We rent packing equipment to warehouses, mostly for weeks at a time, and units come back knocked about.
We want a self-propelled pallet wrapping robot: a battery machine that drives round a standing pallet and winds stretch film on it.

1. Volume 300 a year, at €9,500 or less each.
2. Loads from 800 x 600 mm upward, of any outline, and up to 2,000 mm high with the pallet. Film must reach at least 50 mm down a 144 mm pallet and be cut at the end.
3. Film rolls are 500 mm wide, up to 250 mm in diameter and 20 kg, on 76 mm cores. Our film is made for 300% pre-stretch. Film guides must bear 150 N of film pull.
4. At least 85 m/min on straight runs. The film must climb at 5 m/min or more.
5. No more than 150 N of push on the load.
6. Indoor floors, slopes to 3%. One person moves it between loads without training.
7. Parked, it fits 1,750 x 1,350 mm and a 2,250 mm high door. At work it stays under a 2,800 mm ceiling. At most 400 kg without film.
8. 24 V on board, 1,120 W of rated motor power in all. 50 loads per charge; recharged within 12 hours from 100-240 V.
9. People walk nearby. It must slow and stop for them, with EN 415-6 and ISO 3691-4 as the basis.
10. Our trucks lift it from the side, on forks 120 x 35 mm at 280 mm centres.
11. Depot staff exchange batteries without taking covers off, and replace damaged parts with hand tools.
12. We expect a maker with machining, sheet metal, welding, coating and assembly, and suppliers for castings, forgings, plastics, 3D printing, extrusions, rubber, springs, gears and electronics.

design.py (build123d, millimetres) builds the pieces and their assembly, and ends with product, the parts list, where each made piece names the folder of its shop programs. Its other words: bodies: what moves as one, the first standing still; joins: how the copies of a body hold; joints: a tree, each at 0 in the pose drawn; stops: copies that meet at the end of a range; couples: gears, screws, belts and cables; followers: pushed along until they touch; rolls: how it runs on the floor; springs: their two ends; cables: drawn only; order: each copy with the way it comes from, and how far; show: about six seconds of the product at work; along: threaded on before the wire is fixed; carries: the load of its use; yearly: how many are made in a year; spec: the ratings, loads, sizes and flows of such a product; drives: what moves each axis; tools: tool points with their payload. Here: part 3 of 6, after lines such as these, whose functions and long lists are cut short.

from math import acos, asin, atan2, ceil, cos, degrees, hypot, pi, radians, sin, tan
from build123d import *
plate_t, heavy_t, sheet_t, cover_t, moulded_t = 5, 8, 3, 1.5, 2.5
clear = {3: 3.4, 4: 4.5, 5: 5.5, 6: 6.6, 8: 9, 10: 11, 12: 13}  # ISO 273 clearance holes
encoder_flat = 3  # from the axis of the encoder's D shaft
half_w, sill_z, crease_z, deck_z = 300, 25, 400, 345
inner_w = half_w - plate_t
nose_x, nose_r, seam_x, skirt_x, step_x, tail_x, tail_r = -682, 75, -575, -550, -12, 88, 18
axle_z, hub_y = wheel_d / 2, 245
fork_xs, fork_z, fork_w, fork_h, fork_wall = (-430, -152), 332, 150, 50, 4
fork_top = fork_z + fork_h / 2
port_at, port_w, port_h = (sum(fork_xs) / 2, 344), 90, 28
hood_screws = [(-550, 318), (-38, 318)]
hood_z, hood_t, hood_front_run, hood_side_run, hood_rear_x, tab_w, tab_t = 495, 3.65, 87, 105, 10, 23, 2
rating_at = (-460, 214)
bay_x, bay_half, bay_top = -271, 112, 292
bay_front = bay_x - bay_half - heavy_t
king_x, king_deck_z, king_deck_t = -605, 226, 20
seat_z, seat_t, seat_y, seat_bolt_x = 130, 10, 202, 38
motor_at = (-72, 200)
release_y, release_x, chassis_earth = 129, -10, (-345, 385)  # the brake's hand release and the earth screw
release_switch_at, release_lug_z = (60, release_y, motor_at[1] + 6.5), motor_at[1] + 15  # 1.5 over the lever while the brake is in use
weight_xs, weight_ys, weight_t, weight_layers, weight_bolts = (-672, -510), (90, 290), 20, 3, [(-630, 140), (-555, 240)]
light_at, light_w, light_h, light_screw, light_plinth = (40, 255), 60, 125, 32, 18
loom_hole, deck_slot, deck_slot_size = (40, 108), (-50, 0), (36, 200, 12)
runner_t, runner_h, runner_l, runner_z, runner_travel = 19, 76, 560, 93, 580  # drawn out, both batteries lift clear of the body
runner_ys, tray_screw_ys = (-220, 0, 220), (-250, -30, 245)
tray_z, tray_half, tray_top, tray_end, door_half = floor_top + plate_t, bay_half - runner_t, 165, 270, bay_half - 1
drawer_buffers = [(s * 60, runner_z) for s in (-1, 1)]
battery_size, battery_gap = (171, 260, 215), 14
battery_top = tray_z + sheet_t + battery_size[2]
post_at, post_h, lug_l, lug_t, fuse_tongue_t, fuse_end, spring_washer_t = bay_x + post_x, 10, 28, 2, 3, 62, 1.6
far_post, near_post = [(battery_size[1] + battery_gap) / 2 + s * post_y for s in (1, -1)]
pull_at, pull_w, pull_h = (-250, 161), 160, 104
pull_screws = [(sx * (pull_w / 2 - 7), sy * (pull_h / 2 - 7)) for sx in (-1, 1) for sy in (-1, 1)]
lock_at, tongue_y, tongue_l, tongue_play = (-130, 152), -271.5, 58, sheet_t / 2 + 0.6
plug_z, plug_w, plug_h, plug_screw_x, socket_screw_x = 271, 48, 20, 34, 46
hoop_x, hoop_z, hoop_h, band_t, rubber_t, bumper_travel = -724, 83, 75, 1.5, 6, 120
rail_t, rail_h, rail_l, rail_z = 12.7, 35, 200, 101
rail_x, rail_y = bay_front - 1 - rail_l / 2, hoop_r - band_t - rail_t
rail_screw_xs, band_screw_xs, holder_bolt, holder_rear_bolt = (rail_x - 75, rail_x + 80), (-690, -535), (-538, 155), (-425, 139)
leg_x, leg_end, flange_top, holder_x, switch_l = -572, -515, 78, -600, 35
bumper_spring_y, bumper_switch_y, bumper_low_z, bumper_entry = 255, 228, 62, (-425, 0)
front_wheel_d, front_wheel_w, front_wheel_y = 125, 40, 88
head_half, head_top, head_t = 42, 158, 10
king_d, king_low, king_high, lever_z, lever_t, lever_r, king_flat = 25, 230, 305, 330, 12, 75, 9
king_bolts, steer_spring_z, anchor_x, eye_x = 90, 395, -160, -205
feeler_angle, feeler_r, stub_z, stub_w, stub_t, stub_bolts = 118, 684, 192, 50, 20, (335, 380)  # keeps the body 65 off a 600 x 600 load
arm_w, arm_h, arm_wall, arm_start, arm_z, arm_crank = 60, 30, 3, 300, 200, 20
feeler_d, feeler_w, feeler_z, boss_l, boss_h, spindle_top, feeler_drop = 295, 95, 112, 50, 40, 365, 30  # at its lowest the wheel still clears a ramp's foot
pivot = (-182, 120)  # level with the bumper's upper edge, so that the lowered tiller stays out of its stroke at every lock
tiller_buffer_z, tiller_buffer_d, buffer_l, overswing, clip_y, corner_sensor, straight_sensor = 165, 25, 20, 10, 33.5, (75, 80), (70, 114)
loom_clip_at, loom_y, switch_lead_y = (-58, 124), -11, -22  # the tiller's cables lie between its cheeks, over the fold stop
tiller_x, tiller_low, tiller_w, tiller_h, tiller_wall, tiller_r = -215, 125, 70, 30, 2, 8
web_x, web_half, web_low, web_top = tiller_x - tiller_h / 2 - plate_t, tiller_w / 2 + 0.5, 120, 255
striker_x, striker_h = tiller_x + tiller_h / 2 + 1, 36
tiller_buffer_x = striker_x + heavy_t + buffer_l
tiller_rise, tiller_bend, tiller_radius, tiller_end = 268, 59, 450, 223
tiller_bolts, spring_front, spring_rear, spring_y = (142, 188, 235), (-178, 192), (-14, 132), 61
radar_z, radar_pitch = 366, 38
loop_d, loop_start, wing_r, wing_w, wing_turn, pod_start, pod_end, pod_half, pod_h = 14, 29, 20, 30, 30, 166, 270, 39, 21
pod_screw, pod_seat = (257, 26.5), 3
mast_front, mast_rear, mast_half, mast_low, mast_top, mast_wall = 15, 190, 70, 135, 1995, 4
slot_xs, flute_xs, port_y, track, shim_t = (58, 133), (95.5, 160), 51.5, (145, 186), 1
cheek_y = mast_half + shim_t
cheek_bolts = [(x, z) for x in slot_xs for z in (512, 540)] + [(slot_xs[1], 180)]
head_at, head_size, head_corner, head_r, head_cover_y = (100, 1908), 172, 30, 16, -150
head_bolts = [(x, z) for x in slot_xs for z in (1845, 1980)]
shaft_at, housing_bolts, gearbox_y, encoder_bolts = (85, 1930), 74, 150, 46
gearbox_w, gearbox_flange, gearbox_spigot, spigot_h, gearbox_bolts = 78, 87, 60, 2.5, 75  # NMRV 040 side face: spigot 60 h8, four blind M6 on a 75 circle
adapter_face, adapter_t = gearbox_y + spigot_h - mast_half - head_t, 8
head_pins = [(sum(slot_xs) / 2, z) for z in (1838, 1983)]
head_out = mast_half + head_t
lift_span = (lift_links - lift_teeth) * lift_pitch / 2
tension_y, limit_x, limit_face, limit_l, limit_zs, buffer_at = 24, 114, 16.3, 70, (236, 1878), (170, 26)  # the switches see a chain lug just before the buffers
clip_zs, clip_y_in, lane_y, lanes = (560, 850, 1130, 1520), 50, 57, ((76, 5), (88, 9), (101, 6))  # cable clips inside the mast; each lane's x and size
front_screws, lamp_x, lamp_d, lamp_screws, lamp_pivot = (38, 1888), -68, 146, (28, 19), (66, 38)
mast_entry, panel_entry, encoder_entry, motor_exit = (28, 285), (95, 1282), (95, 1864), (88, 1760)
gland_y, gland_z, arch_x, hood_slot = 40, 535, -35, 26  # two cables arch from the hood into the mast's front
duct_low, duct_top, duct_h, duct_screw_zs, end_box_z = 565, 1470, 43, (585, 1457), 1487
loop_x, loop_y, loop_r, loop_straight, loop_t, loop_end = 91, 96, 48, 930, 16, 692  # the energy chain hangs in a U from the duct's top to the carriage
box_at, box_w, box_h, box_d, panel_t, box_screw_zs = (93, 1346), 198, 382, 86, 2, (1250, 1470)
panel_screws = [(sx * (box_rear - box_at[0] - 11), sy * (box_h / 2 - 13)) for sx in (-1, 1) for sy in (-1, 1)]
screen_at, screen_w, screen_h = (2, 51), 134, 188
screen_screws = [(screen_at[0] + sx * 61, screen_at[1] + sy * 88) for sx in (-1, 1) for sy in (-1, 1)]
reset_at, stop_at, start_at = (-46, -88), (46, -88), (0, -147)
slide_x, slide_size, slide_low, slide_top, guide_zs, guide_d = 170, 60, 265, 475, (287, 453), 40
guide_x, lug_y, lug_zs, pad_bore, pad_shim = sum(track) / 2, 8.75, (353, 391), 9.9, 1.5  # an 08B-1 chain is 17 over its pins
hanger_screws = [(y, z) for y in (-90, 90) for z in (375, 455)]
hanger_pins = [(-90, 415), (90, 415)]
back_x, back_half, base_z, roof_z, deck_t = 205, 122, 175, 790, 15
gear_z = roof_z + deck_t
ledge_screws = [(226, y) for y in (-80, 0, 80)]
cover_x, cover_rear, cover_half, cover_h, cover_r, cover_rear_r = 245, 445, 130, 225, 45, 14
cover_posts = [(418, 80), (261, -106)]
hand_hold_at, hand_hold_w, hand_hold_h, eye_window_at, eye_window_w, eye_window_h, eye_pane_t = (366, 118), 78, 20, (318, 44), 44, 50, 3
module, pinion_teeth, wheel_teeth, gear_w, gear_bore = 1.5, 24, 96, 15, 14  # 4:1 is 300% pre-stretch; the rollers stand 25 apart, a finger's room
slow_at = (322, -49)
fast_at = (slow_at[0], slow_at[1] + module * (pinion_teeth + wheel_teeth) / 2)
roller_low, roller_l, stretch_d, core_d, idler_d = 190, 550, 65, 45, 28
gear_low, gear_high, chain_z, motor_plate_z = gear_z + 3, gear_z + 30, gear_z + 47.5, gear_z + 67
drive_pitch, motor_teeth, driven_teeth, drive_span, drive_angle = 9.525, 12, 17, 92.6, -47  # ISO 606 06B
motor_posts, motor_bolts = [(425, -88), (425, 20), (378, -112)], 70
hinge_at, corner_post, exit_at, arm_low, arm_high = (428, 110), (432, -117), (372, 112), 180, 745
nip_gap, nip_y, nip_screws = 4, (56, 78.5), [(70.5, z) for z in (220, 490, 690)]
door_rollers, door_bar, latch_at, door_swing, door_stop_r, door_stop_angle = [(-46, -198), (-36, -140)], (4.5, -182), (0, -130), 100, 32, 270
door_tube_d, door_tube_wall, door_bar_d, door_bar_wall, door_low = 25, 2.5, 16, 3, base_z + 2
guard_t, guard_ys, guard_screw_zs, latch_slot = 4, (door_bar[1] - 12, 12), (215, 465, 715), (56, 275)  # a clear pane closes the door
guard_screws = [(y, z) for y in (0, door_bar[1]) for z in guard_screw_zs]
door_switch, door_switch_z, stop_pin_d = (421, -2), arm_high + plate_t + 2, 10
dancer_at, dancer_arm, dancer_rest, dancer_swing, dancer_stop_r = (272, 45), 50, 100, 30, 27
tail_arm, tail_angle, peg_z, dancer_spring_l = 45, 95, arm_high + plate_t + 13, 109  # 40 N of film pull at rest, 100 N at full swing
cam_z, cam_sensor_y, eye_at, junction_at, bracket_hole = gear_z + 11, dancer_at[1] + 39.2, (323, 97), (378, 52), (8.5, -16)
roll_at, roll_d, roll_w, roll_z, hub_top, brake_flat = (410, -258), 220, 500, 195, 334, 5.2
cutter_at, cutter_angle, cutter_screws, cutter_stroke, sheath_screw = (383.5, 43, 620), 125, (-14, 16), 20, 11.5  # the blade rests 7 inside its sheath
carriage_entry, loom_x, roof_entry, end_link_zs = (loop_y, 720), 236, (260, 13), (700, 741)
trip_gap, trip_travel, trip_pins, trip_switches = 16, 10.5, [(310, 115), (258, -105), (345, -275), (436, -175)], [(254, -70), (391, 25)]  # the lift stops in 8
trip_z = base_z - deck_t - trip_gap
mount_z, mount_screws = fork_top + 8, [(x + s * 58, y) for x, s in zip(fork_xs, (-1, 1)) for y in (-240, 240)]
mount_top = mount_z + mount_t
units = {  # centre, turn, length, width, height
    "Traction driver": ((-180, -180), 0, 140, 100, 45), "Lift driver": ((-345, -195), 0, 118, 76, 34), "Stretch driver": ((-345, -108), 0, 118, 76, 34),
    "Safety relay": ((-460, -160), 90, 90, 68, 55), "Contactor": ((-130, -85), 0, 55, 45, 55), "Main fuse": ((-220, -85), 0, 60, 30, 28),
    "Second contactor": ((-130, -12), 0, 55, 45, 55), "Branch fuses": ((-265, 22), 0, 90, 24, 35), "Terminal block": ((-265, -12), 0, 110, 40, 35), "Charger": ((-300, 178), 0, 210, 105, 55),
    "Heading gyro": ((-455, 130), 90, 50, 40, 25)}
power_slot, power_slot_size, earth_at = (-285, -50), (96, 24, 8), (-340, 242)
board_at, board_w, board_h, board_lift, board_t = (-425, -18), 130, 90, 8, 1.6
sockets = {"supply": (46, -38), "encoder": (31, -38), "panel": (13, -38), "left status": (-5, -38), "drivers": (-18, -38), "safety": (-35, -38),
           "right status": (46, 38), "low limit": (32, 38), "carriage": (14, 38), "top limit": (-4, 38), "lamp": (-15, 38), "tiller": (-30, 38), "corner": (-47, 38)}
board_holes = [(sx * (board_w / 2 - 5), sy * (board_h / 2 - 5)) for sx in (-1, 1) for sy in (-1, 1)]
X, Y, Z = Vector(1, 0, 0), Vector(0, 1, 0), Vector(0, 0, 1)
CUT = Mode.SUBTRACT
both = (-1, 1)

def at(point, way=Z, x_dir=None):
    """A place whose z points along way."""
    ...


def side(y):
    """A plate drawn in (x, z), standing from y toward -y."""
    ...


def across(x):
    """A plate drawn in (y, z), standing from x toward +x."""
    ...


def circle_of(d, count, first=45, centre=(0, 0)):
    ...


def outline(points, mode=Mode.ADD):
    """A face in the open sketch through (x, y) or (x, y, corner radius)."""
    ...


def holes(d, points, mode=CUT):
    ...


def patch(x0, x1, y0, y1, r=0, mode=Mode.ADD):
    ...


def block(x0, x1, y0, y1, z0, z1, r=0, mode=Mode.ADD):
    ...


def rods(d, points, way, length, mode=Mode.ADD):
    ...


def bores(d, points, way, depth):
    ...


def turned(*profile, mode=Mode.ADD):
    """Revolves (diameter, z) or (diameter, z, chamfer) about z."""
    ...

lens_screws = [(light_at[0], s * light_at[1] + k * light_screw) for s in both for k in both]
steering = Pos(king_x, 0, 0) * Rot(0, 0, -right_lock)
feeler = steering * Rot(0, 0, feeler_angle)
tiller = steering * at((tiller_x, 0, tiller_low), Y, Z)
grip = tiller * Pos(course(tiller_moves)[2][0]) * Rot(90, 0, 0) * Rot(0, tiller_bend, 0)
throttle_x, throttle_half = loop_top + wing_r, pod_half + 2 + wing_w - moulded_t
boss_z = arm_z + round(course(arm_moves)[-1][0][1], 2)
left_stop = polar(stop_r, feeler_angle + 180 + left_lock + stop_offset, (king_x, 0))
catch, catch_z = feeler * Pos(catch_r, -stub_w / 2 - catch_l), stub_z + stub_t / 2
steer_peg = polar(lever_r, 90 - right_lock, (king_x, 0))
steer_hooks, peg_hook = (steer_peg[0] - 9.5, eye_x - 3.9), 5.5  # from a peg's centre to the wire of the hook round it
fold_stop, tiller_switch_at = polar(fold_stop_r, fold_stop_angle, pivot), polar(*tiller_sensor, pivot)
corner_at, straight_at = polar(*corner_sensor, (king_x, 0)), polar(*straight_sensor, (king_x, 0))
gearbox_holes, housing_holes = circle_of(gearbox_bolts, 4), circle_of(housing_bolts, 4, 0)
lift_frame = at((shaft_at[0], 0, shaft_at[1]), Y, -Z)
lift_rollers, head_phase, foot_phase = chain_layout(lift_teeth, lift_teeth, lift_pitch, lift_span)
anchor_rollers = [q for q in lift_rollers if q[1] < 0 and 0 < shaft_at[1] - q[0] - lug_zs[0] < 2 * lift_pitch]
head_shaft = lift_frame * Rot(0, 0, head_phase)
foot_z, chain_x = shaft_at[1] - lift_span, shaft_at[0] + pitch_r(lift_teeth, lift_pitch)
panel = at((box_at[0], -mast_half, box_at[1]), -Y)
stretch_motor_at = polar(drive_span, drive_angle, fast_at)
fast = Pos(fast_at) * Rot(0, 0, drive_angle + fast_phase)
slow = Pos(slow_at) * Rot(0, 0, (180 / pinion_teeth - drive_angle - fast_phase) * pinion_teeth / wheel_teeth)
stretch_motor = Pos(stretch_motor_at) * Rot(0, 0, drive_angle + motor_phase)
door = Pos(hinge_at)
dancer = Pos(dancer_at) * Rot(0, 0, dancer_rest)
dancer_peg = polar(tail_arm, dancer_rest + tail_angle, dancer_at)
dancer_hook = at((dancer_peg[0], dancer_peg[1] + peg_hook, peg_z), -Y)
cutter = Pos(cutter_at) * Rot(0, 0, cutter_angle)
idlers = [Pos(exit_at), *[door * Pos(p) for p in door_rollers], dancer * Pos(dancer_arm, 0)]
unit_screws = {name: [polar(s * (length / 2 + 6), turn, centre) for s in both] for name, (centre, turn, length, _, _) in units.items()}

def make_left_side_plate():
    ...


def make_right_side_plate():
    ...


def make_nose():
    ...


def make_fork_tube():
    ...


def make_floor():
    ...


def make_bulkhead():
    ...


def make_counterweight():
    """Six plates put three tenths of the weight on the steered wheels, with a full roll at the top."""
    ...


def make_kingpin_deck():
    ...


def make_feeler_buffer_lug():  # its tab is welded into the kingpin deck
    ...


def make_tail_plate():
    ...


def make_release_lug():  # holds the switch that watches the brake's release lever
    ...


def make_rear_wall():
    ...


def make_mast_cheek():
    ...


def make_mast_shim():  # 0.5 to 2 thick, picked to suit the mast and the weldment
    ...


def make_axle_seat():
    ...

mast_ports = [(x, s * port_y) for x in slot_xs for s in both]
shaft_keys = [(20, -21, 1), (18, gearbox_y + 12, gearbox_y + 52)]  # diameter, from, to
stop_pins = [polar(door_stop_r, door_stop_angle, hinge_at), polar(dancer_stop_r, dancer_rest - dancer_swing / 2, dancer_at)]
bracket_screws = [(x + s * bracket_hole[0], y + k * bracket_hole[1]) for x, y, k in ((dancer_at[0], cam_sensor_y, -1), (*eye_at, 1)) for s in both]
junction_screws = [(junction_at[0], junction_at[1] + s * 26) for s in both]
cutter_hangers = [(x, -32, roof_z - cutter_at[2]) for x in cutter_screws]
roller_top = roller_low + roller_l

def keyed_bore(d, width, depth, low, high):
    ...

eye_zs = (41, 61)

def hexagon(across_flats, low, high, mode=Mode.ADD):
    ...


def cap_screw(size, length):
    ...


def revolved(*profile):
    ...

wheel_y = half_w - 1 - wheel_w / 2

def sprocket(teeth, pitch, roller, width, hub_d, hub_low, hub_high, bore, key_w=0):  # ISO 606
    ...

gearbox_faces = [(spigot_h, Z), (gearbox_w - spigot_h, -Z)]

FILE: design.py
def worm_gearbox():  # NMRV 040; z is its output axis, from the end of one spigot, y up
    with BuildPart() as p:
        block(-48, 66, -50, 50, 4, 74, 10)
        rods(gearbox_flange, [(0, 0, spigot_h)], Z, gearbox_w - 2 * spigot_h)
        rods(gearbox_spigot - 0.02, [(0, 0, 0)], Z, gearbox_w)
        rods(56, [(40, -62, 39)], Y, 118)
        block(-2, 82, -70, -62, -3, 81)
        for z, way in ((0, Z), (gearbox_w, -Z)):
            bores(46, [(0, 0, z)], way, 2)
        bores(30.2, [(0, 0, 0)], Z, gearbox_w)
        for z, way in gearbox_faces:
            bores(6, [(*q, z) for q in gearbox_holes], way, 10)
    return p.part


def worm_wheel():
    with BuildPart() as p:
        rods(30, [(0, 0, 0)], Z, gearbox_w)
        keyed_bore(18, 6, 2.8, 0, gearbox_w)
    return p.part


def lift_motor():
    with BuildPart() as p:
        with BuildSketch():
            Rectangle(86, 86)
            chamfer(vertices(), 10)
        extrude(amount=-62)
        with Locations(*[Rot(0, 0, turn) * Pos(43, y, -33) for turn in (0, 180, 270) for y in range(-24, 25, 12)]):
            Box(5, 5, 46, mode=CUT)  # cooling ribs
        block(-23, 23, 42, 44, -38, -14)  # pad for the name plate
        rods(14, [(0, 0, -62)], -Z, 6)
    return p.part


def encoder():
    with BuildPart() as p:
        turned((14.2, 0), (54, 0), (54, 2), (38, 2), (38, 32, 2), (0, 32), (0, 20), (14.2, 20))
        bores(clear[3], [(*q, 0) for q in circle_of(encoder_bolts, 2, 0)], Z, 2)
    return p.part


def encoder_hub():
    with BuildPart() as p:
        rods(14, [(0, 0, 0)], Z, 19.9)
        with BuildSketch():
            Circle(4)
            patch(encoder_flat + 0.02, 4, -4, 4, mode=CUT)
        extrude(amount=16.1, mode=CUT)
    return p.part


def arc_lamp():
    """Its foot lies on z = 0; the origin is the middle of its head."""
    with BuildPart() as p:
        with BuildSketch(Plane.XZ):
            outline([(0, -26), (lamp_d / 2, -26, 4), (lamp_d / 2 - 14, 16, 24), (0, 18)])
        revolve(axis=Axis.Z)
        foot = lamp_screws[0] - lamp_x
        block(40, foot + 14, -30, 30, 0, 8, 5)
        block(44, lamp_pivot[0] + 11, -lamp_pivot[1], lamp_pivot[1], -14, 14, 4)
        for s in both:
            bores(6, [(lamp_pivot[0], s * lamp_pivot[1], 0)], Y * -s, 12)
        bores(clear[5], [(foot, s * lamp_screws[1], 0) for s in both], Z, 8)
    return p.part


def touch_screen():
    with BuildPart() as p:
        block(-screen_w / 2, screen_w / 2, -screen_h / 2, screen_h / 2, 0, 7, 5)
        block(-55, 55, -82.5, 82.5, -34, 0, 3)
        block(-44, 44, -77, 77, 6, 7, mode=CUT)
        bores(4, [(x - screen_at[0], y - screen_at[1], 0) for x, y in screen_screws], Z, 5)
    return p.part


def pane(w, h, t):
    with BuildPart() as p:
        block(-w / 2, w / 2, -h / 2, h / 2, 0, t)
    return p.part


def stretch_gearmotor():
    with BuildPart() as p:
        turned((15.2, -3), (50, -3), (50, 0), (80, 0), (80, 48), (76, 48), (76, 134, 3), (0, 134), (0, 30), (15.2, 30))
        bores(5, [(*q, 0) for q in circle_of(motor_bolts, 4, 0)], Z, 12)
    return p.part


def stretch_motor_shaft():
    low = chain_z - 3.5 - motor_plate_z - plate_t
    with BuildPart() as p:
        turned((0, low), (gear_bore, low, 0.5), (gear_bore, -8), (15, -8), (15, 29.9), (0, 29.9))
        block(5, 9, -2.5, 2.5, low + 2, -10)
    return p.part


def photocell():
    with BuildPart() as p:
        block(-12, 12, 2, 26, eye_zs[0] - 7, eye_zs[1] + 7, 2)
        bores(4, [(0, 2, z) for z in eye_zs], Y, 9)
        rods(14, [(0, 26, 48)], Y, 1)
    return p.part


def ring_lug():
    with BuildPart() as p:
        with BuildSketch():
            Circle(4)
            patch(-2, 2, 0, 9)
            holes(4.3, [(0, 0)])
        extrude(amount=0.8)
        rods(4, [(0, 8, 2)], Y, 7)
    return p.part


def grommet(hole, wall, bore):
    """Its groove runs from z = 0 down through the wall."""
    return revolved((bore, 1.2), (hole + 2, 1.2), (hole + 2, 0), (hole, 0), (hole, -wall), (hole + 1, -wall), (hole, -wall - 1.2), (bore, -wall - 1.2))


def cable_gland():
    with BuildPart() as p:
        turned((9.2, -8), (16, -8, 0.8), (16, 0), (18, 0), (18, 21, 3), (9.2, 21))
        for low, high in ((0, 4), (8, 16)):
            hexagon(20, low, high)
        bores(9.2, [(0, 0, 0)], Z, 21)
    return p.part


def relief_grommet():
    blank = grommet(22, sheet_t, 0)
    with BuildPart() as p:
        add(blank)
        for d, x in ((9.2, -5), (8.2, 5)):
            bores(d, [(x, 0, 2)], -Z, 8)
    return p.part


def edging(w, h, r, wall):
    """Lines a slot; its groove runs from z = 0 down through the wall."""
    with BuildPart() as p:
        for grow, low, high, mode in ((1.5, 0, 1.2, Mode.ADD), (0, -wall, 0, Mode.ADD), (0.5, -wall - 1.2, -wall, Mode.ADD), (-1.2, -wall - 1.2, 1.2, CUT)):
            block(-w / 2 - grow, w / 2 + grow, -h / 2 - grow, h / 2 + grow, low, high, r + grow, mode)
    return p.part


def cable_clip():
    with BuildPart() as p:
        block(71, 107, clip_y_in, mast_half - mast_wall, -8, 8, 2)
        for x, d in lanes:
            bores(d + 0.2, [(x, lane_y, -8)], Z, 16)
    return p.part


def loom_clip():
    """The cable runs along x; the stem goes down through the buffer lug."""
    height = -loom_y - head_t / 2
    with BuildPart() as p:
        turned((0, -head_t - 2), (5.5, -head_t - 2), (7.3, -head_t), (6.4, -head_t), (6.4, 0), (0, 0))
        block(-6, 6, -6, 6, 0, 2 * height, 2)
        bores(7.2, [(-6, 0, height)], X, 12)
    return p.part


def chain_box():
    """The energy chain hangs from its underside, where the rising cables plug in too."""
    half = (slot_xs[1] - slot_xs[0]) / 2
    with BuildPart() as p:
        block(-half - 10, half + 10, -12, 12, 0, 3, 3)
        block(10 - half, half - 10, duct_top - end_box_z, end_box_z - duct_top, 0, duct_h, 3)
        bores(clear[8], [(s * half, 0, 0) for s in both], Z, 3)
    return p.part


def chain_end():
    with BuildPart() as p:
        block(loop_x + 2 * loop_r - 10, back_x, loop_y - 14, loop_y + 14, loop_end, end_link_zs[1] + 8, 3)
        bores(25, [(back_x, *carriage_entry)], -X, 4)
        bores(4, [(back_x, loop_y, z) for z in end_link_zs], -X, 8)
    return p.part


def solenoid():
    with BuildPart() as p:
        block(-26, 28, -15, 15, -15, 15)
        bores(10.2, [(28, 0, 0)], -X, 48)
        block(-20, 28, -5, 5, 4.1, 6)
        bores(4, [(x, -15, 0) for x in cutter_screws], Y, 7)
        bores(3, [(28, s * sheath_screw, 0) for s in both], -X, 7)
    return p.part


def solenoid_plunger():
    with BuildPart() as p:
        rods(10, [(-20, 0, 0)], X, 60)
        block(-20, 40, -5, 5, 4, 5, mode=CUT)
        block(30, 40, 0.5, 5, -5, 5, mode=CUT)
        bores(3, [(35, -5, 0)], Y, 10)
    return p.part


def blade():
    with BuildPart() as p:
        with BuildSketch(Plane.XZ.offset(-1.2)):
            outline([(30, -9), (42, -9), (56, 0), (42, 9), (30, 9)])
            holes(clear[3], [(35, 0)])
        extrude(amount=0.7)
        with BuildSketch(Plane.XY):
            outline([(50, 1.2), (56, 0.55), (57, 0.55), (57, 1.2)])
        extrude(amount=10, both=True, mode=CUT)
    return p.part


def motor_sprocket():
    blank = sprocket(motor_teeth, drive_pitch, 6.35, 5.2, 25, -2.6, 16.5, gear_bore, 5)
    with BuildPart() as p:
        add(blank)
        bores(4, [(0, 0, 11)], Y, 13)
    return p.part


# ================================================================ where each copy stands
axle = at((0, 0, axle_z), -Y)
wheels = [at((0, s * wheel_y, axle_z), Y * s) for s in both]
lock = side(-half_w) * Pos(lock_at)
runners = [at((bay_x + s * bay_half, 0, runner_z), X * -s) for s in both]
rails = [at((0, s * rail_y, rail_z), Y * s) for s in both]
gearbox = at((shaft_at[0], gearbox_y, shaft_at[1]), Y, -X)
posts = [Pos(post_at, y, battery_top) * Rot(0, 0, -90 if y > 0 else 90) for y in (-far_post, -near_post, near_post, far_post)]
earths = [Pos(*earth_at, mount_top), at((chassis_earth[0], inner_w, chassis_earth[1]), -Y) * Rot(0, 0, -90)]
grip_halves = [grip, grip * Rot(180, 0, 0)]
tiller_pull = Vector(spring_front[0] - spring_rear[0], 0, spring_front[1] - spring_rear[1]).normalized()
head_ends = [at((shaft_at[0], s * head_out, shaft_at[1]), Y * s) for s in both]
mast_ends = [at((0, 0, mast_low), Z), at((0, 0, mast_top), -Z)]
fascia = panel * Pos(0, 0, box_d + panel_t)
carriage_faces = [(at((0, 0, base_z - deck_t), -Z), -1), (Pos(0, 0, gear_z), 1)]
slot_nuts = sorted([*[(x, z, s) for x, z in cheek_bolts + head_bolts for s in both], *[(slot_xs[0], z, 1) for z in duct_screw_zs],
                    *[(x, z, s) for x in slot_xs for zs, s in (([end_box_z], 1), (box_screw_zs, -1)) for z in zs]], key=lambda q: q[1])


def unit_place(name):
    return Pos(*units[name][0], mount_top) * Rot(0, 0, units[name][1])


places = {
    # chassis
    "Left side plate": [side(-inner_w)],
    "Right side plate": [side(half_w)],
    "Nose": [Pos()],
    "Fork tube": [at((fork_xs[0], 0, fork_z), -Y), at((fork_xs[1], 0, fork_z), Y, -X)],
    "Floor": [Pos(bay_x, 0, sill_z)],
    "Bulkhead": [across(bay_front), across(bay_x + bay_half)],
    "Kingpin deck": [Pos(0, 0, king_deck_z)],
    "Feeler buffer lug": [catch * at((0, 0, catch_z), -Y)],
    "Counterweight": [place for k in range(weight_layers) for z in [king_deck_z + king_deck_t + k * weight_t] for place in (at((0, 0, z + weight_t), -Z), Pos(0, 0, z))],
    "Weight screw": [Pos(x, s * y, king_deck_z + king_deck_t + weight_layers * weight_t) for s in both for x, y in weight_bolts],
    "Tail plate": [Pos()],
    "Release lug": [Pos(0, 0, release_lug_z)],
    "Rear wall": [across(step_x - plate_t)],
    "Mast cheek": [side(-cheek_y), side(cheek_y + plate_t)],
    "Mast shim": [side(-mast_half), side(cheek_y)],
    "Axle seat": [Pos(0, s * seat_y, seat_z) for s in both],
    "Spring anchor": [across(anchor_x) * Pos(steer_peg[1], 0)],
    "Hood": [Pos()],
    "Hood tab": [Pos(x, s * inner_w, z) * Rot(0, 0, 90 - 90 * s) for s in both for x, z in hood_screws],
    "Hood nut": [at((x, s * (inner_w - tab_t), z), Y * -s) for s in both for x, z in hood_screws],
    "Hood screw": [at((x, s * half_w, z), Y * s) for s in both for x, z in hood_screws],
    "Rating plate": [side(-half_w) * Pos(rating_at)],
    "Status lens": [Pos(light_at[0], s * light_at[1], deck_z) for s in both],
    "Status lamp nut": [at((light_at[0], s * light_at[1], deck_z - plate_t), -Z) for s in both],
    "Lens screw": [at((*q, deck_z - plate_t), -Z) for q in lens_screws],
    "Battery switch": [side(-half_w) * Pos(port_at)],
    "Mains inlet": [at((port_at[0], half_w, port_at[1]), Y)],
    # drive axle
    "Drive axle": [axle],
    "Traction motor": [axle * Pos(motor_at[0], motor_at[1] - axle_z)],
    "Brake release lever": [at((release_x, release_y, motor_at[1]), X)],
    "Release switch": [Pos(release_switch_at)],
    "Release switch nut": [Pos(*release_switch_at[:2], release_lug_z + plate_t)],
    "Half shaft": [at((0, 0, axle_z), Y * s) for s in both],
    "Axle screw": [at((k * seat_bolt_x, s * seat_y, seat_z - 10), -Z) for s in both for k in both],
    "Left tyre": [wheels[0]],
    "Left rim": [wheels[0]],
    "Left hub": [wheels[0]],
    "Right tyre": [wheels[1]],
    "Right rim": [wheels[1]],
    "Wheel washer": [at((0, s * (hub_y + 30), axle_z), Y * s) for s in both],
    "Wheel nut": [at((0, s * (hub_y + 32.5), axle_z), Y * s) for s in both],
    # battery drawer
    "Battery tray": [Pos(bay_x, 0)],
    "Battery door": [side(-inner_w) * Pos(bay_x, 0)],
    "Tray end": [side(tray_end + plate_t) * Pos(bay_x, 0)],
    "Tray nut": [Pos(bay_x, 0, tray_z + sheet_t)],
    "Runner outer": runners,
    "Runner middle": runners,
    "Runner inner": runners,
    "Runner screw": [place * at((y, 0, -heavy_t), -Z) for place in runners for y in runner_ys],
    "Tray screw": [place * Pos(y, 0, runner_t + sheet_t) for place in runners for y in tray_screw_ys],
    "Drawer buffer": [at((bay_x + x, tray_end + plate_t, z), Y) for x, z in drawer_buffers],
    "Battery": [Pos(bay_x, s * (battery_size[1] + battery_gap) / 2, tray_z + sheet_t) for s in both],
    "Battery fuse": [posts[0] * Pos(0, 0, post_h)],
    "Terminal lug": [post * Pos(0, 0, post_h) for post in posts[1:]],
    "Terminal washer": [post * Pos(0, 0, post_h + t) for post, t in zip(posts, (fuse_tongue_t, lug_t, lug_t, lug_t))],
    "Terminal cap": posts,
    "Battery clamp": [Pos(bay_x, 0, battery_top)],
    "Clamp bolt": [Pos(bay_x, 0, battery_top + plate_t)],
    "Drawer pull": [side(-half_w) * Pos(pull_at)],
    "Pull screw, thread lock": [side(-half_w - 2) * Pos(pull_at) * Pos(q) for q in pull_screws],
    "Battery plug": [side(tray_end) * Pos(bay_x, plug_z)],
    "Plug screw": [side(tray_end - 4) * Pos(bay_x + s * plug_screw_x, plug_z) for s in both],
    "Battery socket": [side(inner_w) * Pos(bay_x, plug_z)],
    "Socket screw": [side(inner_w - 4) * Pos(bay_x + s * socket_screw_x, plug_z) for s in both],
    "Lock body": [lock],
    "Lock core": [lock],
    "Lock nut": [at((lock_at[0], -inner_w, lock_at[1]), Y)],
    "Lock tongue": [side(tongue_y + sheet_t / 2) * Pos(lock_at) * Rot(0, 0, 180)],
    "Tongue screw": [at((lock_at[0], tongue_y + sheet_t / 2, lock_at[1]), Y)],
    # bumper
    "Bumper band": [Pos(0, 0, hoop_z)],
    "Bumper rubber": [Pos(0, 0, hoop_z)],
    "Left bumper holder": [Pos()],
    "Right bumper holder": [Pos()],
    "Holder nut": [at((holder_bolt[0], s * (inner_w - sheet_t), holder_bolt[1]), Y * -s) for s in both],
    "Holder screw": [at((holder_bolt[0], s * half_w, holder_bolt[1]), Y * s) for s in both],
    "Holder rear screw": [at((holder_rear_bolt[0], s * (inner_w - sheet_t), holder_rear_bolt[1]), Y * -s) for s in both],
    "Bumper rail": rails,
    "Bumper runner": rails,
    "Rail screw, thread lock": [place * at((x, 0, -sheet_t), -Z) for place in rails for x in rail_screw_xs],
    "Band screw, thread lock": [place * Pos(x, 0, rail_t + band_t) for place in rails for x in band_screw_xs],
    "Bumper spring": [at((leg_x, s * bumper_spring_y, bumper_low_z), X) for s in both],
    "Spring rod": [at((bay_front, s * bumper_spring_y, bumper_low_z), -X) for s in both],
    "Bumper switch": [at((leg_x - band_t - 1.5, s * bumper_switch_y, bumper_low_z), -X) for s in both],
    "Switch nut": [at((x, s * bumper_switch_y, bumper_low_z), way) for s in both for x, way in ((holder_x, X), (holder_x - sheet_t, -X))],
    # steering
    "Kingpin housing": [Pos(king_x, 0)],
    "Housing screw": [Pos(*q, king_deck_z + king_deck_t + 8) for q in circle_of(king_bolts, 4, 0, (king_x, 0))],
    "Kingpin inner ring": [Pos(king_x, 0, z) for z in (king_low, king_high)],
    "Kingpin": [steering],
    "Steering cheek": [steering * side(y) for y in (-head_half, head_half + heavy_t)],
    "Steering top": [steering * Pos(0, 0, head_top - head_t)],
    "Front axle": [steering * at((0, 0, front_wheel_d / 2), Y)],
    "Fold stop": [steering * side(0) * Pos(fold_stop)],
    "Stop clip": [steering * at((fold_stop[0], s * (clip_y + 0.025), fold_stop[1]), Y * s, Z) for s in both],
    "Buffer lug": [steering * side(head_t / 2)],
    "Tiller buffer": [steering * at((tiller_buffer_x, 0, tiller_buffer_z), -X)],
    "Tiller switch": [steering * at((tiller_switch_at[0], web_half - 1.5, tiller_switch_at[1]), -Y)],
    "Loom clip": [steering * side(-head_t / 2) * Pos(loom_clip_at)],
    "Corner switch": [Pos(*q, stub_z + stub_t + 2.5) for q in (corner_at, straight_at)],
    "Steering switch nut": [steering * side(-head_t / 2) * Pos(tiller_switch_at), *[Pos(*q, king_deck_z + king_deck_t) for q in (corner_at, straight_at)]],
    "Feeler stub": [feeler * Pos(0, 0, stub_z)],
    "Kingpin spacer": [Pos(king_x, 0, king_low + 15)],
    "Lever spacer": [Pos(king_x, 0, king_high + 15)],
    "Steering lever": [steering * Pos(0, 0, lever_z)],
    "Lever post": [Pos(*steer_peg, lever_z)],
    "Kingpin washer": [Pos(king_x, 0, lever_z + lever_t)],
    "Kingpin nut": [Pos(king_x, 0, lever_z + lever_t + 6)],
    "Steering buffer": [Pos(*left_stop, king_deck_z - 38)],
    "Buffer screw": [at((*left_stop, king_deck_z - 38), -Z)],
    "Feeler buffer": [catch * at((0, 0, catch_z), Y)],

    "Eye bolt": [at((eye_x, steer_peg[1], steer_spring_z), X, Z)],
    "Eye nut": [at((anchor_x, steer_peg[1], steer_spring_z), -X), at((anchor_x + heavy_t, steer_peg[1], steer_spring_z), X)],
    "Steering spring": [at((steer_hooks[0], steer_peg[1], steer_spring_z), X)],
    "Front tyre": [steering * at((0, s * front_wheel_y, front_wheel_d / 2), Y * s) for s in both],
    "End washer": [*[steering * at((0, s * (front_wheel_y + 16), front_wheel_d / 2), Y * s) for s in both], steering * at((pivot[0], head_half + heavy_t + 0.2, pivot[1]), Y), feeler * at((feeler_r, 0, feeler_z - 40), -Z), head_shaft * Pos(0, 0, gearbox_y + gearbox_w)],
    # feeler
    "Feeler arm": [feeler * at((arm_start, 0, arm_z), -Y)],
    "Feeler boss": [feeler * Pos(feeler_r, 0, boss_z)],
    "Arm screw, thread lock": [feeler * Pos(x, 0, arm_z + arm_h / 2) for x in stub_bolts],
    "Feeler spindle": [feeler * Pos(feeler_r, 0)],
    "Feeler stop pin": [feeler * at((feeler_r, -14, boss_z + boss_h / 2 + feeler_drop + 2), Y)],
    "Feeler knob": [feeler * Pos(feeler_r, 0, spindle_top)],
    "Clamp knob": [feeler * at((feeler_r + 9.96, 0, boss_z), X)],
    "Feeler tyre": [feeler * Pos(feeler_r, 0, feeler_z)],
    # tiller
    "Tiller web": [steering * across(web_x)],
    "Tiller cheek": [steering * side(y) for y in (-web_half, web_half + plate_t)],
    "Tiller striker": [steering * across(striker_x) * Pos(0, tiller_buffer_z)],
    "Tiller hub": [steering * at((pivot[0], 0, pivot[1]), Y)],
    "Tiller bush": [steering * at((pivot[0], s * (head_half - 20.3), pivot[1]), Y * s) for s in both],
    "Tiller pin": [steering * side(-head_half - heavy_t) * Pos(pivot)],
    "Spring bar": [steering * at((spring_front[0], 0, spring_front[1]), Y)],
    "Tiller peg": [steering * at((spring_rear[0], s * (head_half + heavy_t), spring_rear[1]), Y * s) for s in both],
    "Tiller spring": [steering * at((spring_rear[0], s * spring_y, spring_rear[1]), tiller_pull, Y.cross(tiller_pull)) * Pos(0, 0, -peg_hook) for s in both],
    "Tiller tube": [tiller],
    "Grip loop": [half * Pos(loop_start, tiller_w / 2) * Rot(0, 0, 90) for half in grip_halves],
    "Tiller bar": [steering * across(tiller_x - tiller_h / 2 + tiller_wall)],
    "Tiller screw": [steering * at((tiller_x - tiller_h / 2 - plate_t, 0, z), -X) for z in tiller_bolts],
    "Radar": [steering * at((tiller_x - tiller_h / 2, 0, radar_z), -X)],
    "Radar screw": [steering * at((tiller_x - tiller_h / 2, 0, radar_z), -X) * Pos(*q, 4) for q in circle_of(radar_pitch * 2 ** 0.5, 4)],
    "Tiller pad": [tiller * Pos(tiller_rise, tiller_radius) * Rot(0, 0, 14) * at((0, tiller_h / 2 + 0.2 - tiller_radius, 0), -Y)],
    "Tiller head": grip_halves,
    "Tiller head screw": [half * Pos(*pod_screw, pod_seat) for half in grip_halves],
    "Throttle": [grip * at((throttle_x, 0, 0), Y)],
    "Thumb wing": [half * at((throttle_x, pod_half + 2, 0), Y) for half in grip_halves],
    # mast
    "Mast": [Pos()],
    "Slot nut": [at((x, s * (mast_half - 3), z), Y * s) for x, z, s in slot_nuts],
    "Cheek screw": [at((x, s * (cheek_y + plate_t), z), Y * s) for s in both for x, z in cheek_bolts],
    "Mast foot": [Pos(0, 0, mast_low - plate_t)],
    "Mast cap": [Pos(0, 0, mast_top)],
    "Mast end screw": [at((*q, z), way) for z, way in ((mast_low - plate_t, -Z), (mast_top + plate_t, Z)) for q in mast_ports],
    "Chain guard": mast_ends,
    "Lift buffer": [end * Pos(buffer_at[0], s * buffer_at[1], tab_t) for end in mast_ends for s in both],
    "Head front": [across(mast_front - sheet_t)],
    "Front screw": [at((mast_front - sheet_t, s * front_screws[0], front_screws[1]), -X) for s in both],
    "Head plate": [side(-mast_half), side(head_out)],
    "Head screw": [at((x, s * head_out, z), Y * s) for s in both for x, z in head_bolts],
    "Head pin": [at((x, s * (mast_half - mast_wall), z), Y * s) for s in both for x, z in head_pins],
    "Encoder housing": [head_ends[0]],
    "Gearbox adapter": [head_ends[1]],
    "Flange screw": [end * Pos(*q, 8) for end in head_ends for q in housing_holes],
    "Head inner ring": [end * Pos(0, 0, 2) for end in head_ends],
    "Head shaft": [head_shaft],
    "Shaft spacer": [head_shaft * Pos(0, 0, -head_out - 2)],
    "Sprocket key": [head_shaft * Pos(6.5, 0, shaft_keys[0][1])],
    "Gearbox key": [head_shaft * Pos(5.5, 0, shaft_keys[1][1])],
    "Head sprocket": [head_shaft],
    "Foot sprocket": [lift_frame * Pos(lift_span, 0) * Rot(0, 0, foot_phase)],
    "Foot sprocket ring": [at((shaft_at[0], -9, foot_z), Y)],
    "Foot axle": [at((shaft_at[0], 0, foot_z), Y, Z)],
    "Foot spacer": [at((shaft_at[0], -9, foot_z), -Y, Z)],
    "Tension screw": [at((shaft_at[0], s * tension_y, mast_low - plate_t), -Z) for s in both],
    "Tension spring": [Pos(shaft_at[0], s * tension_y, mast_low) for s in both],
    "Lift chain": [lift_frame],
    "Worm gearbox": [gearbox],
    "Gearbox screw": [gearbox * at((*q, spigot_h - adapter_t), -Z) for q in gearbox_holes],
    "Worm wheel": [head_shaft * Pos(0, 0, gearbox_y)],
    "Lift motor": [Pos(shaft_at[0] - 40, gearbox_y + 39, shaft_at[1] - 70)],
    "Lift encoder": [head_ends[0] * Pos(0, 0, 26)],
    "Encoder hub": [head_shaft * Pos(0, 0, -head_out - 26) * Rot(180, 0, 0)],
    "Encoder screw": [head_ends[0] * Pos(*q, 28) for q in circle_of(encoder_bolts, 2, 0)],
    "Head cover rim": [side(-mast_half) * Pos(head_at)],
    "Head cover face": [side(head_cover_y + cover_t) * Pos(head_at)],
    "Head cover screw": [at((head_at[0] + 14, -mast_half - head_t / 2, head_at[1] + s * (head_size / 2 + 0.3 + cover_t)), Z * s) for s in both],
    "Arc lamp": [Pos(lamp_x, 0, mast_top + plate_t)],
    "Lamp side screw": [at((lamp_x + lamp_pivot[0], s * lamp_pivot[1], mast_top + plate_t), Y * s) for s in both],
    "Lamp screw": [Pos(lamp_screws[0], s * lamp_screws[1], mast_top + plate_t + 8) for s in both],
    "Lift limit switch": [at((limit_x, limit_face, z), Y) for z in limit_zs],
    "Limit nut": [at((limit_x, y, z), Y) for y, z in zip((mast_half, head_out), limit_zs)],
    "Mast grommet": [at((mast_front, s * mast_entry[0], mast_entry[1]), -X) for s in both],
    "Web grommet": [at((41, s * mast_entry[0], mast_entry[1]), X) for s in both],
    "Cable gland": [at((mast_front, s * gland_y, gland_z), -X) for s in both],
    "Gland grommet": [at((41, s * gland_y, gland_z), X) for s in both],
    "Side grommet": [at((x, s * mast_half, z), Y * s) for (x, z), s in ((panel_entry, -1), (motor_exit, 1))],
    "Encoder grommet": [side(-head_out) * Pos(encoder_entry)],
    "Deck edging": [Pos(*deck_slot, deck_z)],
    "Deck grommet": [Pos(*loom_hole, deck_z)],
    "Tail grommet": [at((tail_x, loom_hole[1], limit_zs[0]), X)],
    "Cable duct": [Pos(0, mast_half)],
    "Cable clip": [at((0, 0, z), Z * s) for s in both for z in clip_zs],
    "Chain box": [at((sum(slot_xs) / 2, mast_half, end_box_z), Y)],
    "Chain box screw": [at((x, mast_half + 3, end_box_z), Y) for x in slot_xs],
    "Duct screw": [at((slot_xs[0], mast_half + cover_t, z), Y) for z in duct_screw_zs],
    # control box
    "Control box": [panel],
    "Box screw": [at((x, -mast_half - cover_t, z), -Y) for x in slot_xs for z in box_screw_zs],
    "Panel nut": [panel * at((*q, box_d - cover_t), -Z) for q in panel_screws],
    "Control panel": [panel * Pos(0, 0, box_d)],
    "Panel screw": [fascia * Pos(q) for q in panel_screws],
    "Touch screen": [fascia * Pos(screen_at)],
    "Screen glass": [fascia * Pos(*screen_at, 6)],
    "Screen screw": [panel * at((*q, box_d), -Z) for q in screen_screws],
    "Push button": [fascia * Pos(q) for q in (reset_at, start_at)],
    "Stop button base": [fascia * Pos(stop_at)],
    "Button nut": [panel * at((*q, box_d), -Z) for q in (reset_at, start_at, stop_at)],
    # electrical plate
    "Mounting plate": [Pos(0, 0, mount_z)],
    "Plate boss": [Pos(*q, fork_top) for q in mount_screws],
    "Plate edging": [Pos(*power_slot, mount_top)],
    "Plate screw": [Pos(*q, mount_top) for q in mount_screws],
    "Traction driver": [unit_place("Traction driver")],
    "Lift driver": [unit_place("Lift driver")],
    "Stretch driver": [unit_place("Stretch driver")],
    "Safety relay": [unit_place("Safety relay")],
    "Contactor": [unit_place("Contactor")],
    "Second contactor": [unit_place("Second contactor")],
    "Main fuse": [unit_place("Main fuse")],
    "Branch fuses": [unit_place("Branch fuses")],
    "Terminal block": [unit_place("Terminal block")],
    "Charger": [unit_place("Charger")],
    "Heading gyro": [unit_place("Heading gyro")],
    "Unit screw": [Pos(*q, mount_top + 3) for pair in unit_screws.values() for q in pair],
    "Earth lock washer": earths,
    "Earth lug": [place * Pos(0, 0, 0.5) for place in earths],
    "Earth screw": [place * Pos(0, 0, 1.3) for place in earths],
    "Controller board": [Pos(*board_at, mount_top + board_lift)],
    "Board standoff": [Pos(*board_at, mount_top) * Pos(q) for q in board_holes],
    "Board screw": [Pos(*board_at, mount_top + board_lift + board_t) * Pos(q) for q in board_holes],
    # slide
    "Slide tube": [Pos(slide_x, 0)],
    "Slide plate": [across(back_x - plate_t)],
    "Chain lug": [side(-lug_y), side(lug_y + plate_t)],
    "Chain anchor link": [lift_frame * Pos(min(anchor_rollers))],
    "Guide axle": [at((guide_x, 0, z), Y) for z in guide_zs],
    "Guide roller": [at((guide_x, s * 41, z), Y * s) for z in guide_zs for s in both],
    "Guide shim": [at((guide_x, s * 50, z), Y * s) for z in guide_zs for s in both],
    "Hanger pin": [at((back_x - plate_t, *q), X) for q in hanger_pins],
    "Hanger screw": [at((back_x - plate_t, *q), -X) for q in hanger_screws],
    # film carriage
    "Carriage back": [Pos()],
    "Carriage nut": [*[at((*q, z), way) for z, way in ((base_z + sheet_t, Z), (roof_z - sheet_t, -Z)) for q in ledge_screws], *[at((back_x + sheet_t, *q), X) for q in hanger_screws]],
    "Carriage base": [Pos(0, 0, base_z - deck_t)],
    "Carriage roof": [Pos(0, 0, roof_z)],
    "Ledge screw": [face * Pos(x, y * s) for face, s in carriage_faces for x, y in ledge_screws],
    "Carriage post": [Pos(*q, base_z) for q in (hinge_at, corner_post)],
    "Post screw": [face * Pos(x, y * s) for face, s in carriage_faces for x, y in (hinge_at, corner_post)],
    "Roller core": [roller * Pos(0, 0, roller_low) for roller in (slow, fast)],
    "Slow stub": [slow * Pos(0, 0, roller_top)],
    "Fast stub": [fast * Pos(0, 0, roller_top)],
    "Stretch inner ring": [Pos(*q, z) for z in (base_z - 10, roof_z) for q in (slow_at, fast_at)],
    "Roller wave washer": [Pos(*q, roof_z + 10) for q in (slow_at, fast_at)],
    "Gear wheel": [slow * Pos(0, 0, gear_low)],
    "Pinion": [fast * Pos(0, 0, gear_low)],
    "Slow key": [slow * Pos(gear_bore / 2 - 3, 0, gear_low + 2)],
    "Fast key": [fast * Pos(gear_bore / 2 - 3, 0, gear_low + 2)],
    "Roller sprocket": [fast * Pos(0, 0, chain_z)],
    "Gear washer": [Pos(*slow_at, gear_high), Pos(*fast_at, chain_z + 2.6), Pos(*dancer_at, cam_z + heavy_t)],
    "Motor pillar": [Pos(*q, gear_z) for q in motor_posts],
    "Motor plate": [Pos(0, 0, motor_plate_z)],
    "Pillar screw": [Pos(*q, motor_plate_z + plate_t) for q in motor_posts],
    "Stretch motor": [Pos(*stretch_motor_at, motor_plate_z + plate_t)],
    "Stretch motor shaft": [stretch_motor * Pos(0, 0, motor_plate_z + plate_t)],
    "Motor screw": [at((*q, motor_plate_z), -Z) for q in circle_of(motor_bolts, 4, 0, stretch_motor_at)],
    "Motor sprocket": [stretch_motor * Pos(0, 0, chain_z)],
    "Sprocket set screw": [stretch_motor * at((0, 12, chain_z + 11), Y)],
    "Drive chain": [Pos(*fast_at, chain_z) * Rot(0, 0, drive_angle)],
    "Idler tube": [idler * Pos(0, 0, roller_low) for idler in idlers],
    "Idler inner ring": [idler * Pos(0, 0, z) for z in (roller_low, roller_top - 6) for idler in idlers],
    "Idler foot": [Pos(*exit_at, base_z)],
    "Idler hanger": [at((*exit_at, roof_z), -Z)],
    "Exit screw": [face * Pos(exit_at[0], exit_at[1] * s) for face, s in carriage_faces],
    "Idler pin": [idler * at((0, 0, z), way) for z, way in ((arm_low + plate_t, Z), (arm_high, -Z)) for idler in idlers[1:]],
    "Door arm": [door * Pos(0, 0, z) for z in (arm_low, arm_high)],
    "Door tube": [door * Pos(0, 0, door_low)],
    "Door bar": [door * Pos(*door_bar, arm_low)],
    "Door guard": [door * across(door_tube_d / 2)],
    "Guard washer": [door * across(door_tube_d / 2 + guard_t) * Pos(q) for q in guard_screws],
    "Door bush": [door * Pos(0, 0, base_z), door * at((0, 0, roof_z - 0.6), -Z)],
    "Stop pin": [Pos(*q, base_z - 10) for q in stop_pins],
    "Latch nut": [door * Pos(*latch_at, arm_low + plate_t)],
    "Door switch": [Pos(*door_switch, door_switch_z)],
    "Door switch nut": [Pos(*door_switch, gear_z)],
    "Dancer shaft": [dancer],
    "Dancer arm": [dancer * Pos(0, 0, z) for z in (arm_low, arm_high)],
    "Dancer inner ring": [Pos(*dancer_at, z) for z in (base_z - 6, roof_z)],
    "Dancer wave washer": [Pos(*dancer_at, roof_z + 6)],
    "Dancer cam": [dancer * Pos(0, 0, cam_z)],
    "Dancer peg": [Pos(*dancer_peg, arm_high)],
    "Dancer spring": [dancer_hook],
    "Dancer eye bolt": [dancer_hook * at((0, 0, dancer_spring_l - 2.45), Z, Y)],
    "Dancer eye nut": [at((dancer_peg[0], y - back_half, peg_z), way) for y, way in ((sheet_t, Y), (0, -Y))],
    "Cam sensor bracket": [Pos(dancer_at[0], cam_sensor_y, gear_z) * Rot(0, 0, 180)],
    "Dancer sensor": [at((dancer_at[0], cam_sensor_y - 22, cam_z + heavy_t / 2), Y)],
    "Dancer sensor nut": [at((dancer_at[0], cam_sensor_y + y, cam_z + heavy_t / 2), way) for y, way in ((-tab_t, -Y), (0, Y))],
    "Photocell bracket": [Pos(*eye_at, gear_z)],
    "Photocell screw": [at((*eye_at, gear_z + z), -Y) for z in eye_zs],
    "Bracket screw": [*[Pos(*q, gear_z + tab_t) for q in bracket_screws], *[Pos(*q, gear_z + 3) for q in junction_screws]],
    "Carriage connector": [Pos(*junction_at, gear_z) * Rot(0, 0, 90)],
    "Trip plate": [Pos(0, 0, trip_z - sheet_t)],
    "Trip pin": [Pos(*q, trip_z) for q in trip_pins],
    "Trip screw, thread lock": [at((*q, trip_z - sheet_t), -Z) for q in trip_pins],
    "Trip switch": [at((*q, base_z), -Z) for q in trip_switches],
    "Trip plunger": [at((*q, base_z), -Z) for q in trip_switches],
    "Nip guard": [Pos()],
    "Nip guard screw": [at((back_x + 2 * sheet_t, *q), X) for q in nip_screws],
    "Loom grommet": [at((back_x, *carriage_entry), -X, -Z), at((loom_x, nip_y[0] + sheet_t, carriage_entry[1]), Y, -Z)],
    "Chain end": [Pos()],
    "Chain end screw": [at((back_x + sheet_t, loop_y, z), X) for z in end_link_zs],
    "Roof grommet": [Pos(*roof_entry, gear_z)],
    "Cutter bracket": [cutter],
    "Cutter bracket screw, thread lock": [cutter * at(q, -Z) * Pos(0, 0, sheet_t) for q in cutter_hangers],
    "Cutter solenoid": [cutter],
    "Cutter plunger": [cutter],
    "Cutter blade": [cutter],
    "Blade screw": [cutter * at((35, 1.2, 0), Y)],
    "Blade sheath": [cutter],
    "Sheath screw": [cutter * at((31, s * sheath_screw, 0), X) for s in both],
    "Solenoid screw": [cutter * at((x, -15 - sheet_t, 0), -Y) for x in cutter_screws],
    "Cover pillar": [Pos(*q, gear_z) for q in cover_posts],
    "Cover wall": [Pos(0, 0, gear_z)],
    "Cover top": [Pos(0, 0, gear_z + cover_h - cover_t)],
    "Cover pull": [at((hand_hold_at[0], s * cover_half, gear_z + hand_hold_at[1]), Y * s) for s in both],
    "Photocell pane": [side(cover_half - cover_t) * Pos(eye_window_at[0], gear_z + eye_window_at[1])],
    "Cover screw": [Pos(*q, gear_z + cover_h) for q in cover_posts],
    # roll holder
    "Roll spindle": [Pos(roll_at)],
    "Spindle screw": [at((*roll_at, base_z - deck_t), -Z)],
    "Lower hub inner ring": [Pos(*roll_at, base_z + 11)],
    "Upper hub inner ring": [Pos(*roll_at, hub_top - 12)],
    "Roll hub": [Pos(roll_at)],
    "Brake felt": [Pos(*roll_at, hub_top)],
    "Brake disc": [Pos(*roll_at, hub_top + 3)],
    "Brake spring": [Pos(*roll_at, hub_top + 6)],
    "Brake washer": [Pos(*roll_at, hub_top + 30)],
    "Brake nut": [Pos(*roll_at, hub_top + 32)],
    "Film core": [Pos(*roll_at, roll_z)],
    "Film roll": [Pos(*roll_at, roll_z + 3)],
}
places["Status lamp"] = places["Status lens"]
places["Terminal screw"] = [place * Pos(0, 0, spring_washer_t) for place in places["Terminal washer"]]
places["Kingpin outer ring"] = places["Kingpin inner ring"]
places["Front rim"] = places["Front tyre"]
places["Front wheel sleeve"] = places["Front tyre"]
places["End screw, thread lock"] = [place * Pos(0, 0, sheet_t) for place in places["End washer"]]
places["Feeler rim"] = places["Feeler tyre"]
places["Feeler sleeve"] = places["Feeler tyre"]
places["Throttle shaft"] = places["Throttle"]
places["Wing screw"] = [place * Pos(0, 0, wing_w) for place in places["Thumb wing"]]
places["Head outer ring"] = places["Head inner ring"]
places["Lamp lens"] = places["Arc lamp"]
places["Emergency stop button"] = places["Stop button base"]
places["Guide inner ring"] = places["Guide roller"]
places["Guide outer ring"] = places["Guide inner ring"]
places["Guide pad"] = [place * Pos(0, 0, pad_shim) for place in places["Guide shim"]]
places["Roller covering"] = [place * Pos(0, 0, 2) for place in places["Roller core"]]
places["Lower stub"] = [place * Rot(180, 0, 0) for place in places["Roller core"]]
places["Stretch outer ring"] = places["Stretch inner ring"]
places["Gear screw, thread lock"] = [place * Pos(0, 0, sheet_t) for place in places["Gear washer"]]
places["Idler outer ring"] = places["Idler inner ring"]
places["Idler screw"] = [place * Rot(180, 0, 0) * Pos(0, 0, plate_t) for place in places["Idler pin"]]
places["Guard screw"] = [place * Pos(0, 0, 0.8) for place in places["Guard washer"]]
places["Latch body"] = [place * Pos(0, 0, 10) for place in places["Latch nut"]]
places["Latch pin"] = places["Latch body"]
places["Dancer outer ring"] = places["Dancer inner ring"]
places["Height photocell"] = places["Photocell bracket"]
places["Lower hub outer ring"] = places["Lower hub inner ring"]
places["Upper hub outer ring"] = places["Upper hub inner ring"]


def placed(name, shape):
    return [place * shape for place in places[name]]


# ================================================================ words for the product
S235, S355, DC01, C45, FREE, SPRING = "mild steel S235", "structural steel S355", "steel DC01", "steel C45", "free-cutting steel 11SMnPb30", "spring steel"
AL5052, AL6061, POM = "aluminium 5052-H32", "aluminium 6061-T6", "acetal (POM)"
GREY, DARK, ORANGE, ZINC, ALU, BLACK, RUBBER = "#3c4754 paint", "#262c34 paint", "#e8691c paint", "zinc steel", "aluminium", "black plastic", "black rubber"
transaxle = "transaxle, 19:1 gearbox with differential, brushless motor 24 V 500 W 3000 rpm with Hall encoder and 4 N m brake"
lift_gearmotor = "self-locking worm gearmotor NMRV 040, 100:1 reducer, brushless motor 24 V 340 W 3000 rpm with Hall encoder and 1 N m brake"
stretch_unit = "brushless motor 24 V 280 W 3000 rpm with Hall encoder and 5:1 planetary gearhead"
left_wheel, right_wheel = "disc drive wheel 200 x 50, bore 20 with keyway", "spoked drive wheel 200 x 50, bore 20 with keyway"
front_wheel, feeler_wheel = "polyurethane wheel 125 x 40 with ball bearings, bore 15", "pneumatic wheel 295 x 95 with ball bearings, bore 15"
cam_lock, index_plunger = "quarter-turn cam lock with detent, 16 mm barrel", "spring index plunger M12, pin 6"
limit_switch, throttle = "plunger safety switch, sprung, two positive-opening contacts, 24 V", "rotary throttle potentiometer with centring spring and two hold-to-run contacts"
short_switch, contactor = "inductive safety switch M12 x 35, 4 mm range, 24 V", "DC contactor 150 A with mirror contact, coil 24 V 8 W"
drawer_runner, bumper_slide = "telescopic ball slide 76 x 19, 560 long, 580 travel, with end stops, 200 kg a pair", "ball slide 35 x 12.7, 200 long, 120 travel, with end stops"
idler_sprocket, lift_encoder = "idler sprocket 08B-1, 17 teeth, with ball bearing, bore 16", "incremental encoder 38 mm, blind hollow D shaft 8, 24 V"
lamp, screen, stop_button = "LED arc warning lamp, red, 24 V 12 W", "7-inch touch screen 24 V 7 W", "emergency stop button 22 mm, two normally closed contacts"
solenoid_unit, film = "push solenoid 24 V 30 W, 20 mm stroke, with keyed plunger and return spring", "roll of stretch film 500 x 220 on a 76 mm core"


def made(folder, material, finish, **more):
    return {"folder": folder, "material": material, "finish": finish, **more}


def bought(what, finish=None, **more):
    return {"bought": what, **({"finish": finish} if finish else {}), **more}


def male(d, pitch, start, end, where=(0, 0)):
    return {"male": True, "d": d, "pitch": pitch, "from": [*where, start], "to": [*where, end]}


def female(*sizes):
    return {**male(*sizes), "male": False}


def copies(*names):
    """All copies of each piece named; a copy's own name stands for itself."""
    return [copy for name in names for copy in ([f"{name}-{k + 1}" for k in range(len(places[name]))] if name in places else [name])]


def place_of(copy):
    name, _, number = copies(copy)[0].rpartition("-")
    return places[name][int(number) - 1]


def point(frame, *where):
    return list((frame * Pos(*where)).position)


def way(frame, along=Z):
    return list((frame * Pos(along)).position - frame.position)


def joined(how, first, *others):
    """Joins copy by copy where both have as many, else each to each."""
    a = copies(first)
    return [[p, q, how] for b in map(copies, others) for p, q in (zip(a, b) if len(a) == len(b) else [(p, q) for p in a for q in b])]


def put(name, come=None, travel=0):
    """One step for each copy, from the way given."""
    return [{"put": [copy], **({"from": list(come), "travel": travel} if come else {})} for copy in copies(name)]


def fit(name, travel, along=Z):
    """Each copy comes along its own axis; those that come the same way share a step."""
    steps = {}
    for copy in copies(name):
        steps.setdefault(tuple(round(v, 5) + 0 for v in way(place_of(copy), along)), []).append(copy)
    return [{"put": group, "from": list(come), "travel": travel} for come, group in steps.items()]


def fit_unit(names, travel, along=Z, only=None):
    """The parts of a bought unit or bearing go in together, along the first one's own axis."""
    return [{"put": list(parts), "from": way(place_of(parts[0]), along), "travel": travel} for k, parts in enumerate(zip(*map(copies, names)), 1) if not only or k in only]


def rings(name):
    return [f"{name} inner ring", f"{name} outer ring"]


def group(name, *steps):
    return [{"group": name, "steps": [step for run in steps for step in run]}]


def bring(name, come, travel):
    return [{"put": ["@" + name], "from": list(come), "travel": travel}]


def lead(d, *route, finish=RUBBER):
    """A cable along corner points, bent at 3.1 diameters. A body's name holds the points after it; the first lie on the chassis."""
    body, corners = "chassis", []
    for stop in route:
        body, corners = (stop, corners) if isinstance(stop, str) else (body, corners + [(body, Vector(stop))])
    ways = [(b - a).normalized() for (_, a), (_, b) in zip(corners, corners[1:])]
    through = []
    for (body, here), a, b in zip(corners, ways[:1] + ways, ways + ways[-1:]):
        back = 3.1 * d * tan(acos(min(a.dot(b), 1)) / 2)
        for p, heading in ((here - a * back, a), (here + b * back, b)) if back > 0.5 else ((here, b),):
            through.append([body, [round(v, 2) for v in p], [round(v, 4) for v in heading]])
    return {"d": d, "finish": finish, "through": through}


def over(start, end, z):
    """Up from start, across at height z, and down to end."""
    return [start, (*start[:2], z), (*end[:2], z), end]


def socket(name):
    return (board_at[0] + sockets[name][0], board_at[1] + sockets[name][1], mount_top + board_lift + board_t)


def top_of(name, x=0, y=0):
    (cx, cy), _, _, _, height = units[name]
    return (cx + x, cy + y, mount_top + height)


def joint(name, kind, on, moves, copy, axis=Z, **more):
    """A joint on the axis of a copy."""
    return {"name": name, "type": kind, "on": on, "moves": moves, "at": list(place_of(copy).position), "axis": way(place_of(copy), axis), **more}


if __name__ == "__main__":
    assembly = Compound(children=[
        *placed("Left side plate", make_left_side_plate()),  # Left side plate
        *placed("Right side plate", make_right_side_plate()),  # Right side plate
        *placed("Nose", make_nose()),  # Nose
        *placed("Fork tube", make_fork_tube()),  # Fork tube
        *placed("Floor", make_floor()),  # Floor
        *placed("Bulkhead", make_bulkhead()),  # Bulkhead
        *placed("Kingpin deck", make_kingpin_deck()),  # Kingpin deck
        *placed("Feeler buffer lug", make_feeler_buffer_lug()),  # Feeler buffer lug
        *placed("Counterweight", make_counterweight()),  # Counterweight
        *placed("Weight screw", cap_screw(10, 75)),  # Weight screw
        *placed("Tail plate", make_tail_plate()),  # Tail plate
        *placed("Release lug", make_release_lug()),  # Release lug
        *placed("Rear wall", make_rear_wall()),  # Rear wall
        *placed("Mast cheek", make_mast_cheek()),  # Mast cheek
        *placed("Mast shim", make_mast_shim()),  # Mast shim
        *placed("Axle seat", make_axle_seat()),  # Axle seat
